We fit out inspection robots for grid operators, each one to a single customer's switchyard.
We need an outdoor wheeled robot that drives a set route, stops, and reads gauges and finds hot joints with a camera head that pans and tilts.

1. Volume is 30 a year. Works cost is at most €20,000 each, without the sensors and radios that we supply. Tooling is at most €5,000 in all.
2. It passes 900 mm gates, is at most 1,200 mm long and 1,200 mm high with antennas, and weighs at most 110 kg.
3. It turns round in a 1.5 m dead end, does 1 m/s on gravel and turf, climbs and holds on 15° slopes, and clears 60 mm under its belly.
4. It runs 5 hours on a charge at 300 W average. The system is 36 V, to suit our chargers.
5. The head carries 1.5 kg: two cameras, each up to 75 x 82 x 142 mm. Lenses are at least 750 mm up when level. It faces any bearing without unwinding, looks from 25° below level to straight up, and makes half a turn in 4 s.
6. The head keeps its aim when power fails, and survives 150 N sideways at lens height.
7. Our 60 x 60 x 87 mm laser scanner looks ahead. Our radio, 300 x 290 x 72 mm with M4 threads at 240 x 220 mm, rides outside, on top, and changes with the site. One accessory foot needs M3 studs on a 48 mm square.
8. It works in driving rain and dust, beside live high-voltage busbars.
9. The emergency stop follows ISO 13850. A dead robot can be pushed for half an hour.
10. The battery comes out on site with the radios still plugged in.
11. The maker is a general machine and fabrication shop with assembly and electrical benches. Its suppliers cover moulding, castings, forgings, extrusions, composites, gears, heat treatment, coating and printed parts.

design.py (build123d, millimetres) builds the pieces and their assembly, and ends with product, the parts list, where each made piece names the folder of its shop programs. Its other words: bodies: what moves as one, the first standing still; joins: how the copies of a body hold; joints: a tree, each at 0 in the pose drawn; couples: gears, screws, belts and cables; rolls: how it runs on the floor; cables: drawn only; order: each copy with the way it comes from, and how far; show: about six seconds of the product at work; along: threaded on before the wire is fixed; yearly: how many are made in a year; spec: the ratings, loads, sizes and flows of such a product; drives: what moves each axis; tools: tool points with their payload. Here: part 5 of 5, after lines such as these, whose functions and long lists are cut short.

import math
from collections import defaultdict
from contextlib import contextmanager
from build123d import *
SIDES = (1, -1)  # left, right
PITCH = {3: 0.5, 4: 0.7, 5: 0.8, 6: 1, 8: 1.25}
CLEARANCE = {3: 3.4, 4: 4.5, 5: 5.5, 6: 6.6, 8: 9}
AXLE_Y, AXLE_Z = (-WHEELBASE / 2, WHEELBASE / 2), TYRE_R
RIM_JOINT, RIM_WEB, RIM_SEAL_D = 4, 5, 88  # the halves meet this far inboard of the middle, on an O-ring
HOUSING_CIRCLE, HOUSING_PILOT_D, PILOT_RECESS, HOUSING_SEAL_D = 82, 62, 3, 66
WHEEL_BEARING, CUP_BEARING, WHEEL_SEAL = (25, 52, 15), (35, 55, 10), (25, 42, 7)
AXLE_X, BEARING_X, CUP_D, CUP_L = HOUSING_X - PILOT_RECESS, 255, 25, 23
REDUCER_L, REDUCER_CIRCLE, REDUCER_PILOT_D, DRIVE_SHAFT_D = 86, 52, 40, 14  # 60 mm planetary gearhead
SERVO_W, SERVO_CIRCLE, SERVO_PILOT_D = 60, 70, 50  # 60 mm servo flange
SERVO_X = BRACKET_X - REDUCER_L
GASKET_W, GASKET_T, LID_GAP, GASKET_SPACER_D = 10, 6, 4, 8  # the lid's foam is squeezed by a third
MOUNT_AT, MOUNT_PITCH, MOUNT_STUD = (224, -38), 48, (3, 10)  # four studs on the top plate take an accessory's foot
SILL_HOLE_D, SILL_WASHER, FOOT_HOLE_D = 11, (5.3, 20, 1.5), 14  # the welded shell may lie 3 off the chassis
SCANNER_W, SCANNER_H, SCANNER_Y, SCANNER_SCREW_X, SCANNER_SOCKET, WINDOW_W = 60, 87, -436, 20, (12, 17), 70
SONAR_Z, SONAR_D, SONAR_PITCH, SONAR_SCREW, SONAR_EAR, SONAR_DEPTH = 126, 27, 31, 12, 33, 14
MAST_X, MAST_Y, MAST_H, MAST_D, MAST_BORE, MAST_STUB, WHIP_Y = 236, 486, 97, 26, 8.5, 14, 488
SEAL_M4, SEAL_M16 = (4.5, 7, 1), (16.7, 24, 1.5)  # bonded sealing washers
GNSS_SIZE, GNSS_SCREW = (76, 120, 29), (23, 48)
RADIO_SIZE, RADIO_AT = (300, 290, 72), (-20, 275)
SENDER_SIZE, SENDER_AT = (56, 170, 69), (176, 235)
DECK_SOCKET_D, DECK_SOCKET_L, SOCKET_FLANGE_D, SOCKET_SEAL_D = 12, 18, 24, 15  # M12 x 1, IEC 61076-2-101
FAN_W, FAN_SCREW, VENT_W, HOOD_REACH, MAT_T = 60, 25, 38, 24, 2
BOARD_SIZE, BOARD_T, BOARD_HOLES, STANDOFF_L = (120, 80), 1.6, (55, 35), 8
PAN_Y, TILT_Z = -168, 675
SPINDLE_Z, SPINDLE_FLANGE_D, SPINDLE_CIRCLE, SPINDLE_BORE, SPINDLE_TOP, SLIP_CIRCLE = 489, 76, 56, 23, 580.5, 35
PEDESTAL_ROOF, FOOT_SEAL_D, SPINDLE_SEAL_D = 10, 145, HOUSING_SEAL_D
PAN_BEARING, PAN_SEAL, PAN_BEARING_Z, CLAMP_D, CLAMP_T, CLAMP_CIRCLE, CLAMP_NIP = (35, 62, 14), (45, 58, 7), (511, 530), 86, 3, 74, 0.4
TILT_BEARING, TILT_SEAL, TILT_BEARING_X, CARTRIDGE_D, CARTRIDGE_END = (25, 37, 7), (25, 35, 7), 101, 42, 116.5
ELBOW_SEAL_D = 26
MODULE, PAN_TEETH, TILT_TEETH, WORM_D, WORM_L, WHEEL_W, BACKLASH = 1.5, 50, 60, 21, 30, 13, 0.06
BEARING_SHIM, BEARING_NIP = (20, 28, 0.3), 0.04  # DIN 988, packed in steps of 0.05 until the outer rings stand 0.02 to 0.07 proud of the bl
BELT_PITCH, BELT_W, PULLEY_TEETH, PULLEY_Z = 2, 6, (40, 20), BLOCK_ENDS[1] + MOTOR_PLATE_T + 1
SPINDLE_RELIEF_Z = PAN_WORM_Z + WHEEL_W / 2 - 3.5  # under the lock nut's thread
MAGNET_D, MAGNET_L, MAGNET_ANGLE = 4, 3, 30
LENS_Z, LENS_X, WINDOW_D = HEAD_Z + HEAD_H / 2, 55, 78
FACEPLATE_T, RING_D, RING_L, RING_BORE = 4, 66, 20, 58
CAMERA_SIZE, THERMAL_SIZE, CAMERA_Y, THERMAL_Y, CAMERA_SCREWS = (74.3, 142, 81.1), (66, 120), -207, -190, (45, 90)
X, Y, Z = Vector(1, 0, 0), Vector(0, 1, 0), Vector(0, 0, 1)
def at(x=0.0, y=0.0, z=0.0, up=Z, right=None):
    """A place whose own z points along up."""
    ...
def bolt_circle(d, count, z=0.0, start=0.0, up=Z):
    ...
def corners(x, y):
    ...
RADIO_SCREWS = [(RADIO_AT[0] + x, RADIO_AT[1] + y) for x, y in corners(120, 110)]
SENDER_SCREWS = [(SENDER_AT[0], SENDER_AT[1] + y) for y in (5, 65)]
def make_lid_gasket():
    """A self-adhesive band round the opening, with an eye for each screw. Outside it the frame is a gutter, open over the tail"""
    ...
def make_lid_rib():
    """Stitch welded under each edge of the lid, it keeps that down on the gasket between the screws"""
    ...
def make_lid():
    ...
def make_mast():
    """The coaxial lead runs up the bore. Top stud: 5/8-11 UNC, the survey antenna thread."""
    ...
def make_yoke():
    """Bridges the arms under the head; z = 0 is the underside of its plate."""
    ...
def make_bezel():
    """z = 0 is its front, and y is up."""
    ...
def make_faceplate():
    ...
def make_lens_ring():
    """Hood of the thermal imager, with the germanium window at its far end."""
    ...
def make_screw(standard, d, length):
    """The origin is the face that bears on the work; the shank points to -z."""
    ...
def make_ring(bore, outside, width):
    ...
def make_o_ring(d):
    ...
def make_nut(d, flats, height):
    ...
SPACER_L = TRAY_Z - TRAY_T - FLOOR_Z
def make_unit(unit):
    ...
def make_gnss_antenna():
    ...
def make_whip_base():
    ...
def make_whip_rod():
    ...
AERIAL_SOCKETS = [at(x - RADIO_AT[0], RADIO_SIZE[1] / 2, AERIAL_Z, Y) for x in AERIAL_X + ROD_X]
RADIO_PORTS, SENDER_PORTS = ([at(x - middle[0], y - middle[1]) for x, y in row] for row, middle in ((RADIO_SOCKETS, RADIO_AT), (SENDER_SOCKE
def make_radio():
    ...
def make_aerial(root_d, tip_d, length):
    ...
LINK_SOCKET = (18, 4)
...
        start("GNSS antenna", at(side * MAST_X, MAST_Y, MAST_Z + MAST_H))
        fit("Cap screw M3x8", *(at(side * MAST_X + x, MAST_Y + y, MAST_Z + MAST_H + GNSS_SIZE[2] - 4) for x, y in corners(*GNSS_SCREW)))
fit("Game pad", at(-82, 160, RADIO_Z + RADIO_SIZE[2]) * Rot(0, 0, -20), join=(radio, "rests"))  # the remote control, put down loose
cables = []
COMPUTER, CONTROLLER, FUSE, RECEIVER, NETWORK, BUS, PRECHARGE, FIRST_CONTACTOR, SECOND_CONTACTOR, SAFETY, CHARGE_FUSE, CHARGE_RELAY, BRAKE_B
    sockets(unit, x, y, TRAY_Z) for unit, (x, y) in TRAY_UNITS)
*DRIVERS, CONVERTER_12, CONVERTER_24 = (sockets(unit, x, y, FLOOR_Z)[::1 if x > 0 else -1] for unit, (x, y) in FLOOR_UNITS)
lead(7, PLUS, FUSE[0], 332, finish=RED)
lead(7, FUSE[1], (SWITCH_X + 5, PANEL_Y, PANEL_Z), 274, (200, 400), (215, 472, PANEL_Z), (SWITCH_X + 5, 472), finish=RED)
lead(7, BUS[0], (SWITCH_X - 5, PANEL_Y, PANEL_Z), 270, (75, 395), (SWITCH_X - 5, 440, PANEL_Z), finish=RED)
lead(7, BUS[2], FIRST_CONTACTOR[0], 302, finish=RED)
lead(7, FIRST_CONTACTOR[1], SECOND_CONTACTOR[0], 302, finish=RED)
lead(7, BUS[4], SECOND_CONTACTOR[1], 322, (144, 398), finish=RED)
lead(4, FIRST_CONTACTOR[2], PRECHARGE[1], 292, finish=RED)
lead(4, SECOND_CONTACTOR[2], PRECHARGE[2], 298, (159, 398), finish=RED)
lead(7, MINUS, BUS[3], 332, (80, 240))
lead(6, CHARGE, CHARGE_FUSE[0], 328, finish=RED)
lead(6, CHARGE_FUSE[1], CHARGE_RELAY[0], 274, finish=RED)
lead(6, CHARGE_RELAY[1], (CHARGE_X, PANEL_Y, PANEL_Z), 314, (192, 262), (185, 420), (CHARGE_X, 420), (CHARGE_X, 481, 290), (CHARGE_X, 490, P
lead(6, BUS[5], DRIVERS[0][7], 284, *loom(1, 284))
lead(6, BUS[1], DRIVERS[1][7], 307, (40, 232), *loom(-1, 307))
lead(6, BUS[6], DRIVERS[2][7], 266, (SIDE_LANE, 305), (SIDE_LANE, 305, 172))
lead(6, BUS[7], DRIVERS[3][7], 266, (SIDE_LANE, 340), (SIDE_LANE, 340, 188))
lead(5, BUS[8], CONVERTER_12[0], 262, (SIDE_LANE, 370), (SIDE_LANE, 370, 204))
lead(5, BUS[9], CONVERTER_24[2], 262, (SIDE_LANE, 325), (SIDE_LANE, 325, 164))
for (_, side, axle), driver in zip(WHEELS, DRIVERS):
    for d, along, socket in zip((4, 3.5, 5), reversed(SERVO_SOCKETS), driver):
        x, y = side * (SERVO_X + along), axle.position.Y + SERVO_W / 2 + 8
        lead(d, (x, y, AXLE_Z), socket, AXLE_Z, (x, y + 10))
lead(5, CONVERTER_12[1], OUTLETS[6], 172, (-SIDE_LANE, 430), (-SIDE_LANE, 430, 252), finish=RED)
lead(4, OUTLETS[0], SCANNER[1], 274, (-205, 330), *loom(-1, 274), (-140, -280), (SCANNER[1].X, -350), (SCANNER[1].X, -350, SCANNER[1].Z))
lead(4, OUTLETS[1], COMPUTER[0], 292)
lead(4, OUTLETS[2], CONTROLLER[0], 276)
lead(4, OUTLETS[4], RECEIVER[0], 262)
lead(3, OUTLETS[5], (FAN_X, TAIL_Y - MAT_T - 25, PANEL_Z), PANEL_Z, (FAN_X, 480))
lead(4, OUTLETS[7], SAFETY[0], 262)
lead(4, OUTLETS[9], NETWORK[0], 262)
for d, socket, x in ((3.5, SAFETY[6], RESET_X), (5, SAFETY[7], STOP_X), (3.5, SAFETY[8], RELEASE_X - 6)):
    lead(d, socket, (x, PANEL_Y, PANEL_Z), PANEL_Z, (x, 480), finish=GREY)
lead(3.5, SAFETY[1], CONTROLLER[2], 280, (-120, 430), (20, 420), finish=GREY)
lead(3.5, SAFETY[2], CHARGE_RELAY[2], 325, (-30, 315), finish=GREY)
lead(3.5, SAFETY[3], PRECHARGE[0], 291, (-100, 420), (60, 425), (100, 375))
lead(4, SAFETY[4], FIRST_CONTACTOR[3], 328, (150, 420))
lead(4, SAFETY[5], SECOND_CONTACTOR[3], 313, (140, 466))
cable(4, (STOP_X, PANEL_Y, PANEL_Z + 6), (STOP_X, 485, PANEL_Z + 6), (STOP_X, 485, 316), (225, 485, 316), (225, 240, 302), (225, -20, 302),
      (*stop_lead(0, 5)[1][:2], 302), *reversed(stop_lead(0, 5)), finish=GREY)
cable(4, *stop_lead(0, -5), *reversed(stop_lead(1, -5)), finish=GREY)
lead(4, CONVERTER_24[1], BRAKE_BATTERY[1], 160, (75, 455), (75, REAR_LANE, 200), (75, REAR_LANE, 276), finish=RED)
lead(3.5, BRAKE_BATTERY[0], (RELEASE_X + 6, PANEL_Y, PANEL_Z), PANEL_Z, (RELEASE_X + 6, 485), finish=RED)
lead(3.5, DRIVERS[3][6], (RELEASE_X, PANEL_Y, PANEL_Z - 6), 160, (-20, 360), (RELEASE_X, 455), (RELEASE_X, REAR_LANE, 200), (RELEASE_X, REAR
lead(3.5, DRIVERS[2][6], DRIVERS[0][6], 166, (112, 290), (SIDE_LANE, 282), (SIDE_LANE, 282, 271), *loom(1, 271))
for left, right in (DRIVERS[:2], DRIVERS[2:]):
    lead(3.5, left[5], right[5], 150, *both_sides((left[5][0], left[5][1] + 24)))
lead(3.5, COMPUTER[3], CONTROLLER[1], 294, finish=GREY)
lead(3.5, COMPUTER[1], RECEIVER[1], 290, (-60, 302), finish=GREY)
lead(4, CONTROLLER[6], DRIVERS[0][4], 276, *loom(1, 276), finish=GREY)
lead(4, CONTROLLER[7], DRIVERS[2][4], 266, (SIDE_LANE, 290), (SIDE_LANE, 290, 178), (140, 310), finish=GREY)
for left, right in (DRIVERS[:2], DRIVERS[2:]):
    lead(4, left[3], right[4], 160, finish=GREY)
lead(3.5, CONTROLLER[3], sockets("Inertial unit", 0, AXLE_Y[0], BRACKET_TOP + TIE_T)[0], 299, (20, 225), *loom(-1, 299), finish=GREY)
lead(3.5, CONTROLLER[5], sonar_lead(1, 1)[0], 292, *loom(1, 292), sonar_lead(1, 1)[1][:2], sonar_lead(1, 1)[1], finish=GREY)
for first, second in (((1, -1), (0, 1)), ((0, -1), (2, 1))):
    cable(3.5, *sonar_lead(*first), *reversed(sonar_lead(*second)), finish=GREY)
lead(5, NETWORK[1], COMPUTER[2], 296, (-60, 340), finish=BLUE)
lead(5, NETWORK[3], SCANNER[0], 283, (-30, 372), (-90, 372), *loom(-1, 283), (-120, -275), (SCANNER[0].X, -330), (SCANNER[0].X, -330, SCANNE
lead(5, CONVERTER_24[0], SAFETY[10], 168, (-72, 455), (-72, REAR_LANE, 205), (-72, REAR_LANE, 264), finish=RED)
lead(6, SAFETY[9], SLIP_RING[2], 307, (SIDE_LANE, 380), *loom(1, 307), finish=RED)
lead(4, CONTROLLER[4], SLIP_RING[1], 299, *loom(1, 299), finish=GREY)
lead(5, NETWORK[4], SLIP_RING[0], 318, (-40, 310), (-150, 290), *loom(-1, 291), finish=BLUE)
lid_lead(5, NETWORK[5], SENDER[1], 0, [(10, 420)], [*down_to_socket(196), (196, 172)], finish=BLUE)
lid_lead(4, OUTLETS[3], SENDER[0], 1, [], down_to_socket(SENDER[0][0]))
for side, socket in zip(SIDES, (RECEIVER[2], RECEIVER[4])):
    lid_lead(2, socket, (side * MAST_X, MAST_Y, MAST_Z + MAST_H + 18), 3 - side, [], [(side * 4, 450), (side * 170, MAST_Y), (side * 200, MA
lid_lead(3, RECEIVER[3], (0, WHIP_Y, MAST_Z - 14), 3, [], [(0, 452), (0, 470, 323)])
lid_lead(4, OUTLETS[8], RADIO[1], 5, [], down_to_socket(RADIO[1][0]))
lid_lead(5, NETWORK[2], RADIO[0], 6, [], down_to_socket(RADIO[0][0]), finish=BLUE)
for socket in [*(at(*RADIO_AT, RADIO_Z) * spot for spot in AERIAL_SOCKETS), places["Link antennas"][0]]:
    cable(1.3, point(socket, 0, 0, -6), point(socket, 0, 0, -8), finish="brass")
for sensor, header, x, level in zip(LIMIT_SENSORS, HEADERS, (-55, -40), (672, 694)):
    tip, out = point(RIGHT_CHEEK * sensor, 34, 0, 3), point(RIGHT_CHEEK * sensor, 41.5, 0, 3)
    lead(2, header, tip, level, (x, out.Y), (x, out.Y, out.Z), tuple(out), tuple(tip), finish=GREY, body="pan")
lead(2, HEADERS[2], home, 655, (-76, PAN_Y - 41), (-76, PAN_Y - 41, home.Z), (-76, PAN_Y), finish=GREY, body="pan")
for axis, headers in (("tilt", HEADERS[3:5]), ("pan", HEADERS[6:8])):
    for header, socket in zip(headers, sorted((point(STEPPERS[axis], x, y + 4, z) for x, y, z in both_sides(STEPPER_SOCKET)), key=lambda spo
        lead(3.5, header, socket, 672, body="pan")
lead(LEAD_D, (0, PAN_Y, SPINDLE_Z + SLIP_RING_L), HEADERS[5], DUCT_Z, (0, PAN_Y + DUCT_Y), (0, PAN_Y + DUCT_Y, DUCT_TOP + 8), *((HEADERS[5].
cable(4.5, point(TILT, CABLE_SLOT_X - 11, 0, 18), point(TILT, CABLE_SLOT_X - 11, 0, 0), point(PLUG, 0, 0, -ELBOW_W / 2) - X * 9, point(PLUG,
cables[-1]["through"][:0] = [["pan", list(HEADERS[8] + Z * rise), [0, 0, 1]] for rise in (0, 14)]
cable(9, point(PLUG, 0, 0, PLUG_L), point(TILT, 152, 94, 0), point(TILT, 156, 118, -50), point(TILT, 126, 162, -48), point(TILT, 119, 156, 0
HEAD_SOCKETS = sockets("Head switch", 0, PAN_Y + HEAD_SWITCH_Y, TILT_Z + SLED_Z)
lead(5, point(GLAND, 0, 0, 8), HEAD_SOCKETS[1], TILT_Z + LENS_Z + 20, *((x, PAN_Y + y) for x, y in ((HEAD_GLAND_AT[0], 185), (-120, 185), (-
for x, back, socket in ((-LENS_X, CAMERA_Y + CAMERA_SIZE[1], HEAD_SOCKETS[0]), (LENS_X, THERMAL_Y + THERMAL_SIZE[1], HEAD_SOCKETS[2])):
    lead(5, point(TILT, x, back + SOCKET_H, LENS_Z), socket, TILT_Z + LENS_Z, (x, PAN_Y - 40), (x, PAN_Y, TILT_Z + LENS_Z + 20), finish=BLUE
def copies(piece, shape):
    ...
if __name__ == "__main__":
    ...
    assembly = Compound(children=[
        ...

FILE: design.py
        *copies("Thermal imager", make_camera(*THERMAL_SIZE, 50, 30)),  # Thermal imager
        *copies("Head switch", make_unit("Head switch")),  # Head switch
        *copies("Yoke", make_yoke()),  # Yoke
        *copies("Cap screw M5x20", make_screw("ISO4762", 5, 20)),  # Cap screw M5x20
        *copies("Faceplate", make_faceplate()),  # Faceplate
        *copies("Glass window", make_ring(0, WINDOW_D + 10, 3)),  # Glass window
        *copies("Lens ring", make_lens_ring()),  # Lens ring
        *copies("Germanium window", make_ring(0, RING_BORE + 4, 2)),  # Germanium window
        *copies("Bezel", make_bezel()),  # Bezel

        *copies("Lid gasket", make_lid_gasket()),  # Lid gasket
        *copies("Gasket spacer", make_ring(CLEARANCE[4], GASKET_SPACER_D, LID_GAP)),  # Gasket spacer
        *copies("Lid", make_lid()),  # Lid
        *copies("Lid rib", make_lid_rib()),  # Lid rib
        *copies("Bonded seal M16", make_ring(*SEAL_M16)),  # Bonded seal M16
        *copies("Mast", make_mast()),  # Mast
        *copies("Whip base", make_whip_base()),  # Whip base
        *copies("Whip rod", make_whip_rod()),  # Whip rod
        *copies("Bonded seal M4", make_ring(*SEAL_M4)),  # Bonded seal M4
        *copies("Socket seal", make_o_ring(SOCKET_SEAL_D)),  # Socket seal
        *copies("Radio", make_radio()),  # Radio
        *copies("Taper aerial", make_aerial(12, 5, 132)),  # Taper aerial
        *copies("Rod aerial", make_aerial(10, 8, 182)),  # Rod aerial
        *copies("Video sender", make_sender()),  # Video sender
        *copies("Thin nut M12", make_nut(DECK_SOCKET_D, 18, 6)),  # Thin nut M12
        *copies("Link antennas", make_link_antennas()),  # Link antennas
        *copies("GNSS antenna", make_gnss_antenna()),  # GNSS antenna
        *copies("Game pad", make_game_pad()),  # Game pad
    ])


def threads(d, depth, spots, male=False, pitch=None):
    """Threads that run from each spot against its z."""
    return [{"male": male, "d": d, "pitch": pitch or PITCH[d], "from": list(spot.position), "to": list((spot * Pos(0, 0, -depth)).position)} for spot in spots]


def made(material, finish, *names):
    return {name: {"folder": name.lower().replace(" ", "_").replace("-", "_"), "material": material, "finish": finish} for name in names}


def bought(name, grams, finish="black plastic", **more):
    return {"bought": name, "grams": grams, "finish": finish, **more}


WHITE, IVORY, BLACK = "white paint", "#efeee6 paint", "black paint"
STANDARDS = {"Cap": "ISO4762", "Black": "ISO4762", "Button": "ISO7380", "Countersunk": "ISO10642", "Set": "ISO4026", "Dowel": "ISO2338", "Clinch": "CLINCH"}
SERVO = "brushless servo motor 36 V 200 W 0.64 Nm 3000 rpm with spring-applied brake and encoder"
REDUCER = "planetary reducer 60 mm, two stages, 40:1"
STEPPER = "stepper motor NEMA 23 24 V 2 A 1.2 Nm with 200-line encoder"
WHIP = "coil-loaded whip antenna 450 MHz on a spring base"
FITTING_THREAD = threads(22, 14, [at()], True, 1.5)
CAMERA_THREADS = threads(4, 8, [at(0, y, 0, -Z) for y in CAMERA_SCREWS])
FAN_THREADS = threads(4, 10, [at(x, y) for x, y in corners(FAN_SCREW, FAN_SCREW)])
AERIAL_THREAD = threads(6.35, 6, [at(0, -10, 0, Y)], True, 0.7)
RADIO_BARRELS, SENDER_BARRELS = (threads(DECK_SOCKET_D, DECK_SOCKET_L - 2, [spot * Pos(0, 0, -2) for spot in row], True, 1) for row in (RADIO_PORTS, SENDER_PORTS))

pieces = {
    **made("aluminium 5052-H32", WHITE, "Nose wall", "Scanner niche", "Corner wall", "Cowl", "Recess", "Recess side", "Left cheek", "Right cheek", "Left shoulder", "Right shoulder", "Left tub side",
           "Right tub side", "Tail wall", "Top frame", "Deck frame", "Top plate", "Lid", "Strip cap", "Corner sonar plate", "Middle sonar plate", "Head case", "Head back"),
    **made("aluminium 5052-H32", "aluminium", "Bridge leg", "Battery strap", "Tray", "Board plate", "Camera sled", "Slot cover", "Bridge shim"),
    **made("aluminium 6061-T6", WHITE, "Skirt", "Recess plate", "Scanner shelf", "Lid rib", "Mast", "Bezel"),
    **made("aluminium 6061-T6", IVORY, "Pedestal", "Pan base", "Left arm", "Right arm", "Yoke", "Cable elbow"),
    **made("aluminium 6061-T6", BLACK, "Floor", "Faceplate", "Lens ring"),
    **made("aluminium 6061-T6", "aluminium", "Drive bracket", "Cross tie", "Bridge top", "Bearing housing", "Outer rim", "Inner rim", "Tilt cheek", "Bearing cartridge", "Worm block",
           "Motor plate", "Bearing spacer", "Bearing clamp"),
    **made("aluminium 7075-T6", "aluminium", "Hub"),
    **made("aluminium A356", IVORY, "Housing cover"),
    **made("alloy steel 42CrMo4", "zinc steel", "Axle", "Coupling hub"),
    **made("alloy steel 42CrMo4", "steel", "Worm", "Coupling disc"),
    **made("stainless steel 303", "stainless steel", "Spindle", "Tilt shaft"),
    **made("steel C45", "blackened steel", "End washer"),
    **made("phosphor bronze", "bronze", "Pan worm wheel", "Tilt worm wheel"),
    **made("PA12", "white plastic", "Left nose strip", "Right nose strip", "Vent hood", "Cable guide"),
    **made("foam", "black rubber", "Lid gasket", "Foam collar", "Slot gasket"),  # closed-cell EPDM
    **made("FR4", "green plastic", "Power board", "Pan-tilt board"),
    **{name: {"bought": f"{STANDARDS[name.split()[0]]} {name.split()[-1]}", "finish": "blackened steel" if name.startswith("Black") else "stainless steel"}
       for name in places if name.split()[0] in STANDARDS},
    **{f"{name} bearing {ring} ring": {"bought": f"BEARING {number}"} for name, number in (("Wheel", 6205), ("Tilt", 6805), ("Free", 608)) for ring in ("inner", "outer")},
    **{f"Cup bearing {ring} ring": bought("deep groove ball bearing 6907 2RS, 35 x 55 x 10", grams, "steel") for ring, grams in (("inner", 30), ("outer", 48))},
    **{f"Fixed bearing {ring} ring": bought("angular contact ball bearing 7001 for matched pairs, light preload, 12 x 28 x 8", grams, "steel") for ring, grams in (("inner", 8), ("outer", 13))},
    **{f"Pan bearing {ring} ring": bought("angular contact ball bearing 7007, 35 x 62 x 14", grams, "steel") for ring, grams in (("inner", 55), ("outer", 95))},
    **{f"{name} seal": bought("radial lip seal {} x {} x {}".format(*size), 9, "black rubber", material="rubber NBR") for name, size in (("Wheel", WHEEL_SEAL), ("Pan", PAN_SEAL), ("Tilt", TILT_SEAL))},
    "Housing O-ring": {"bought": f"ORING {HOUSING_SEAL_D}x2"},
    "Rim O-ring": {"bought": f"ORING {RIM_SEAL_D}x2"},
    "Elbow O-ring": {"bought": f"ORING {ELBOW_SEAL_D}x2"},
    "Foot O-ring": {"bought": f"ORING {FOOT_SEAL_D}x2"},
    **{f"Bonded seal M{d}": bought("bonded sealing washer {} x {} x {}".format(*size), grams, "zinc steel") for d, size, grams in ((4, SEAL_M4, 0.15), (16, SEAL_M16, 2))},
    "Socket seal": {"bought": f"ORING {SOCKET_SEAL_D}x2"},
    "Gasket spacer": bought(f"spacer {CLEARANCE[4]} x {GASKET_SPACER_D} x {LID_GAP}", 1.1, "stainless steel"),
    "Grommet": bought("grommet for a 16 mm hole in 2 mm sheet", 1, "black rubber", material="rubber EPDM"),
    "Drain valve": bought("duckbill drain valve for an 8.5 mm hole in 3 mm plate", 0.8, "black rubber", material="rubber EPDM"),
    "Breather": bought("sintered drain and breather plug M6", 4, "stainless steel", threads=threads(6, 7, [at()], True)),
    "Sill washer": bought("mudguard washer {} x {} x {}".format(*SILL_WASHER), 3.4, "stainless steel"),
    "Strap pad": bought("self-adhesive foam tape 30 x 3", 3, "black rubber", material="foam"),
    "Cable clamp": bought("self-adhesive cable clamp", 6),
    "Cable clip": bought("self-adhesive cable clip", 1.5),
    "Tapping screw": {"bought": "TAPPING 2.9x9.5", "finish": "stainless steel"},
    "Standoff": {"bought": f"STANDOFF M3x{STANDOFF_L}"},
    "Mount stud": {"bought": "STUD M{}x{}".format(*MOUNT_STUD), "finish": "stainless steel"},
    "Nylon insert nut": {"bought": "ISO7040 M8"},
    "Thin nut M12": {"bought": "ISO4035 M12x1"},
    "Thin nut M16": {"bought": "ISO4035 M16x1.5"},
    "Gland": {"bought": "GLAND M16", "finish": "light grey plastic"},
    "Magnet": {"bought": f"MAGNET {MAGNET_D}x{MAGNET_L}"},
    **{f"Washer M{d}": {"bought": f"ISO7089 M{d}", "finish": "stainless steel"} for d in (4, 5, 8)},
    "Bearing shim": bought("shim rings DIN 988, {} x {}, packed to suit from {} to 0.9".format(*BEARING_SHIM), 0.7, "steel"),
    "Stop pin": bought("hardened dowel pin ISO 8734, 8 x 30", 12, "steel"),
    "Key 6x6x20": bought("parallel key DIN 6885 A 6 x 6 x 20", 5, "steel"),
    "Key 5x5x18": bought("parallel key DIN 6885 A 5 x 5 x 18", 3, "steel"),
    "Lock nut": bought("bearing lock nut KM7, M35 x 1.5, self-locking", 60, "steel", threads=threads(35, 8, [at(z=8)], pitch=1.5)),
    "Panel nut": bought("panel nut M22 x 1.5", 3, threads=threads(22, 6, [at(z=6)], pitch=1.5)),
    "Tray spacer": bought("hexagon spacer M5 x 120, male and female", 26, "aluminium", threads=threads(5, 10, [at()], True) + threads(5, 12, [at(z=SPACER_L)])),
    "Tyre": bought("tubeless turf tyre 12 x 5.00-6, four ply", 1400, "#26282c rubber", material="rubber NR"),
    "Tyre valve": bought("snap-in tyre valve", 6, "black rubber", material="rubber EPDM"),
    "Servo stator": bought(SERVO, 680, BLACK),
    "Servo rotor": bought(SERVO, 300, "steel"),
    "Servo brake": bought(SERVO, 300, "dark grey paint"),
    "Servo encoder": bought(SERVO, 70),
    "Reducer case": bought(REDUCER, 700, "steel", threads=threads(5, 11, bolt_circle(REDUCER_CIRCLE, 4) + bolt_circle(SERVO_CIRCLE, 4, -REDUCER_L, 45, -Z))),
    "Reducer output": bought(REDUCER, 300, "steel"),
    "Reducer input": bought(REDUCER, 100, "steel"),
    "Stepper stator": bought(STEPPER, 560, BLACK),
    "Stepper rotor": bought(STEPPER, 180, "steel"),
    **{name: bought(f"timing pulley GT2, {PULLEY_TEETH[i]} teeth, bore {PULLEY_BORE[i]}", 16 - 10 * i, "aluminium",
                    threads=threads(3, PULLEY_HUB[i] - PULLEY_BORE[i] / 2, [at(0, PULLEY_HUB[i], PULLEY_SCREW_Z, Y)])) for i, name in enumerate(("Worm pulley", "Motor pulley"))},
    "Belt": bought("timing belt GT2 160 x 6", 2, "black rubber", material="rubber CR"),
    **{f"Slip ring {part}": bought("capsule slip ring 22 mm, 4 x 5 A, RS-485 and 100 Mbit Ethernet", grams) for part, grams in (("stator", 45), ("rotor", 15))},
    "Hall switch": bought("Hall proximity switch 5 V, 3.5 mT, flat case", 4),
    "Head plug": bought("M12 panel socket with mated plug, 8 poles, IP67", 35, threads=threads(12, 5, [at()], True, 1.5)),
    "Battery": bought("lithium iron phosphate battery 36 V 50 Ah with protection board and thermistor", 15000, "#2b4f8c plastic"),
    "Servo driver": bought("servo driver 36 V 8 A, 20 A peak, CAN, with brake output and a 24 V input that forces it", 300, BLACK),
    "Converter 12 V": bought("DC-DC converter 36 V to 12 V 10 A", 160, "aluminium"),
    "Converter 24 V": bought("DC-DC converter 36 V to 24 V 5 A", 160, "aluminium"),
    "Inertial unit": bought("inertial measurement unit 5 V", 40, "#d9731a paint"),
    "Computer": bought("fanless computer 12 V 35 W", 1100, "dark grey paint"),
    "Motion controller": bought("motion controller 12 V 3 W, CAN and RS-485", 200, "grey paint"),
    "Main fuse": bought("fuse holder with 50 A 58 V fuse", 50),
    "GNSS receiver": bought("dual-antenna RTK receiver 12 V 3 W", 160, "aluminium"),
    "Ethernet switch": bought("Ethernet switch 12 V 3 W, 5 ports", 150, "#2b4f8c paint"),
    "Head switch": bought("Ethernet switch 12 V 1 W, 3 ports, passing power", 70, "#2b4f8c paint"),
    "Bus block": bought("power distribution block 100 A, three bars, a 15 A blade fuse at each outlet", 150, "#c0281e plastic"),
    "Contactor": bought("DC contactor 48 V 100 A with mirror contact, coil 12 V 5 W", 330),
    "Precharge relay": bought("precharge relay 48 V with 10 ohm 50 W resistor, coil 12 V", 90, "aluminium"),
    "Safety relay": bought("safety relay 12 V 3 W, two channels, monitored reset, contactor feedback, timed outputs 6 A", 190, "#e2b714 plastic"),
    "Charge fuse": bought("fuse holder with 15 A 58 V fuse", 40),
    "Charge relay": bought("DC relay 48 V 20 A with a break contact, coil 12 V", 70),
    "Brake battery": bought("standby battery 24 V 1.5 Ah, lithium iron phosphate, with charger, fuse, protection board and thermistor", 360, "#2b4f8c plastic"),
    "Reset button": bought("push button 22 mm, one make contact", 25, "#2b4f8c plastic", threads=FITTING_THREAD),
    "Release socket": bought("release socket 22 mm, 24 V 3 A, with bridging cap, and a hold-to-run hand switch on a 3 m lead, kept in the box", 45, threads=FITTING_THREAD),
    "Stop button": bought("emergency stop button 22 mm, latching, two break contacts", 50, "#c0281e plastic", threads=FITTING_THREAD),
    "Main switch": bought("battery master switch 22 mm, 48 V 100 A", 70, threads=FITTING_THREAD),
    "Charge socket": bought("charging socket 22 mm with cap, 44 V 15 A, and two pilot pins", 40, threads=FITTING_THREAD),
    "Fan": bought("fan 60 mm 12 V 2 W", 60, threads=FAN_THREADS),
    "Filter mat": bought("filter mat 60 mm, class G3", 1, "white plastic", material="felt"),
    "Inlet filter": bought("filter cassette 60 mm", 15, threads=FAN_THREADS),
    "Laser scanner": bought("laser scanner 12 V 8 W, 30 m, 270 degrees", 370, threads=threads(3, 6, [at(side * SCANNER_SCREW_X, -SCANNER_SCREW_X, 0, -Z) for side in SIDES])),
    "Sonar": bought("ultrasonic range sensor 5 V, twin transducers", 35, threads=threads(3, 8, [at(0, side * SONAR_SCREW) for side in SIDES])),
    "GNSS antenna": bought("GNSS antenna, low profile, 5/8-11 mount", 200, "white plastic",
                           threads=threads(15.88, 18, [at(up=-Z)], pitch=2.309) + threads(3, 10, [at(x, y, GNSS_SIZE[2] - 4) for x, y in corners(*GNSS_SCREW)])),
    "Whip base": bought(WHIP, 220, "chrome", threads=threads(16, 14, [at()], True, 1.5)),
    "Whip rod": bought(WHIP, 40, BLACK),
    "Radio": bought("wireless bridge 5.8 GHz 12 V 12 W in a weatherproof case", 1900, "#39455a plastic",
                    threads=RADIO_BARRELS + threads(6.35, 8, AERIAL_SOCKETS, pitch=0.7) + threads(4, 10, [at(x - RADIO_AT[0], y - RADIO_AT[1], 0, -Z) for x, y in RADIO_SCREWS])),
    "Taper aerial": bought("swivel antenna 5.8 GHz, SMA", 14, threads=AERIAL_THREAD),
    "Rod aerial": bought("swivel antenna 2.4 GHz, SMA", 20, threads=AERIAL_THREAD),
    "Video sender": bought("video transmitter 12 V 6 W", 450,
                           threads=SENDER_BARRELS + threads(6.35, 8, [at(*LINK_SOCKET, SENDER_SIZE[2])], pitch=0.7) + threads(4, 10, [at(0, y - SENDER_AT[1], 0, -Z) for _, y in SENDER_SCREWS])),
    "Link antennas": bought("twin circular-polarised antenna, SMA", 60, threads=threads(6.35, 6, [at()], True, 0.7)),
    "Game pad": bought("wireless game pad", 280, "#14181f plastic"),
    "Zoom camera": bought("network zoom camera 1280 x 960, 4.7 to 94 mm, 12 V 4.5 W", 320, "grey paint", threads=CAMERA_THREADS),
    "Thermal imager": bought("thermal imager 320 x 240, 12 V 4 W", 550, "dark grey paint", threads=CAMERA_THREADS),
    "Glass window": bought("coated glass window 88 x 3", 45, "clear", material="glass"),
    "Germanium window": bought("germanium window 62 x 2", 32, "#7d6d66 plastic", material="glass"),
}
pieces["Countersunk screw M8x25"]["finish"] = "blackened steel"
pieces["Spindle"]["threads"] = threads(PAN_BEARING[0], SPINDLE_TOP - SPINDLE_RELIEF_Z - 3, [at(z=SPINDLE_TOP - SPINDLE_Z)], True, 1.5)
pieces["Mast"]["threads"] = threads(16, MAST_STUB - 3, [at(z=-3)], True, 1.5) + threads(15.88, 11, [at(z=MAST_H + 15)], True, 2.309)

joints = [
    {"name": "pan", "type": "hinge", "on": "chassis", "moves": "pan", "at": [0, PAN_Y, PAN_BEARING_Z[1]], "axis": [0, 0, 1]},
    {"name": "tilt", "type": "hinge", "on": "pan", "moves": "tilt", "at": [0, PAN_Y, TILT_Z], "axis": [-1, 0, 0], "range": [-30, 90]},
]
couples, drives = [], []
for i, (name, side, axle) in enumerate(WHEELS, 1):
    joints += [{"name": f"{name} {part}", "type": "hinge", "on": "chassis", "moves": f"{name} {part}", "at": [side * x, axle.position.Y, AXLE_Z], "axis": [1, 0, 0]}
               for part, x in (("wheel", BEARING_X), ("rotor", SERVO_X))]
    couples.append({"follows": f"{name} rotor", "drive": f"{name} wheel", "ratio": 40, "between": [f"Reducer input-{i}", f"Reducer output-{i}"], "unit": True})
    drives.append({"joint": f"{name} wheel", "by": [f"Servo stator-{i}", f"Servo rotor-{i}"], "rated": 23, "peak": 45, "speed": 450, "brake": True})
for i, (axis, teeth, rated, peak, speed) in enumerate((("pan", PAN_TEETH, 10, 20, 60), ("tilt", TILT_TEETH, 18, 30, 30)), 1):
    joints += [{"name": f"{axis} {part}", "type": "hinge", "on": "pan", "moves": f"{axis} {part}", "at": list(frame.position), "axis": [0, 1, 0]}
               for part, frame in (("worm", WORMS[axis]), ("rotor", STEPPERS[axis]))]
    couples += [{"follows": f"{axis} worm", "drive": axis, "ratio": teeth, "between": [f"Worm-{i}", f"{axis.title()} worm wheel-1"]},
                {"follows": f"{axis} rotor", "drive": f"{axis} worm", "between": [f"Motor pulley-{i}", f"Worm pulley-{i}"], "belt": f"Belt-{i}"}]
    drives.append({"joint": axis, "by": [f"Stepper stator-{i}", f"Stepper rotor-{i}"], "rated": rated, "peak": peak, "speed": speed})

product = {
    "name": "Substation patrol robot",
    "yearly": 30,
    "pieces": pieces,
    "bodies": bodies,
    "joins": joins,
    "joints": joints,
    "couples": couples,
    "drives": drives,
    "tools": [{"on": "Camera sled-1", "at": [0, PAN_Y - 60, TILT_Z + LENS_Z], "payload_kg": 1.5}],
    "rolls": {"along": [0, -1, 0], "wheels": [[f"{name} wheel", f"Tyre-{i}"] for i, (name, _, _) in enumerate(WHEELS, 1)]},
    # Rails, and what each feeds:
    #   36 V, 50 Ah battery > 50 A fuse > main switch > bus block > two contactors in series > switched bar > four servo drivers (8 A each, 20 A peak at the motor; twin 1.5 mm2 leads, fused at 15 A).
    #     Each driver runs its motor, releases its brake and reads its encoder; CAN joins the drivers to the motion controller.
    #     The precharge relay bridges the second contactor through 10 ohm (4.4 A at most) for half a second before that closes.
    #   Battery's charge port > 15 A fuse > charge relay > charging socket. The charger's pilot closes the relay: without it the pins are dead, and with it the drives are held off.
    #   Unswitched bar > 12 V and 24 V converters.
    #   12 V, 10 A converter > power board > computer, motion controller, GNSS receiver, Ethernet switch, scanner, radio, video sender, fan and safety relay.
    #     The safety relay watches both contacts of the three stop buttons, each pair in one chain, the charge relay, the release socket's cap and the controller's enable, and reports to the controller.
    #     It drops both contactors and the steppers' supply: the brakes close and the worms hold. Only the reset button ends a stop, and only if both mirror contacts have closed.
    #   24 V, 5 A converter > slip ring > pan-tilt board: processor, encoders, home and limit switches, and 12 V, 1 A for both cameras, which all stay on in a stop.
    #     A second pair, through the safety relay, feeds its two stepper drivers (set to 1.5 A).
    #   24 V converter > brake battery > release socket > hand switch > the drivers' forcing inputs: four brakes of 7 W stay open while it is held, for an hour in all, so that a dead robot can be pushed or towed.
    #   5 V from the motion controller > three sonars and the inertial unit.
    "cables": cables,
    "order": benches[0],
    "show": [{"move": {"roll": 600}, "seconds": 1.5}, {"move": {"pan": 70, "tilt": 45}, "seconds": 1.5}, {"move": {"pan": -110, "tilt": -20}, "seconds": 2},
             {"move": {"pan": 0, "tilt": 0, "roll": 1000}, "seconds": 1.5}],
    "spec": {"grams": 97000, "size": [782, 1036, 1048], "volts": 36, "watts": 300, "run_hours": 5},
}
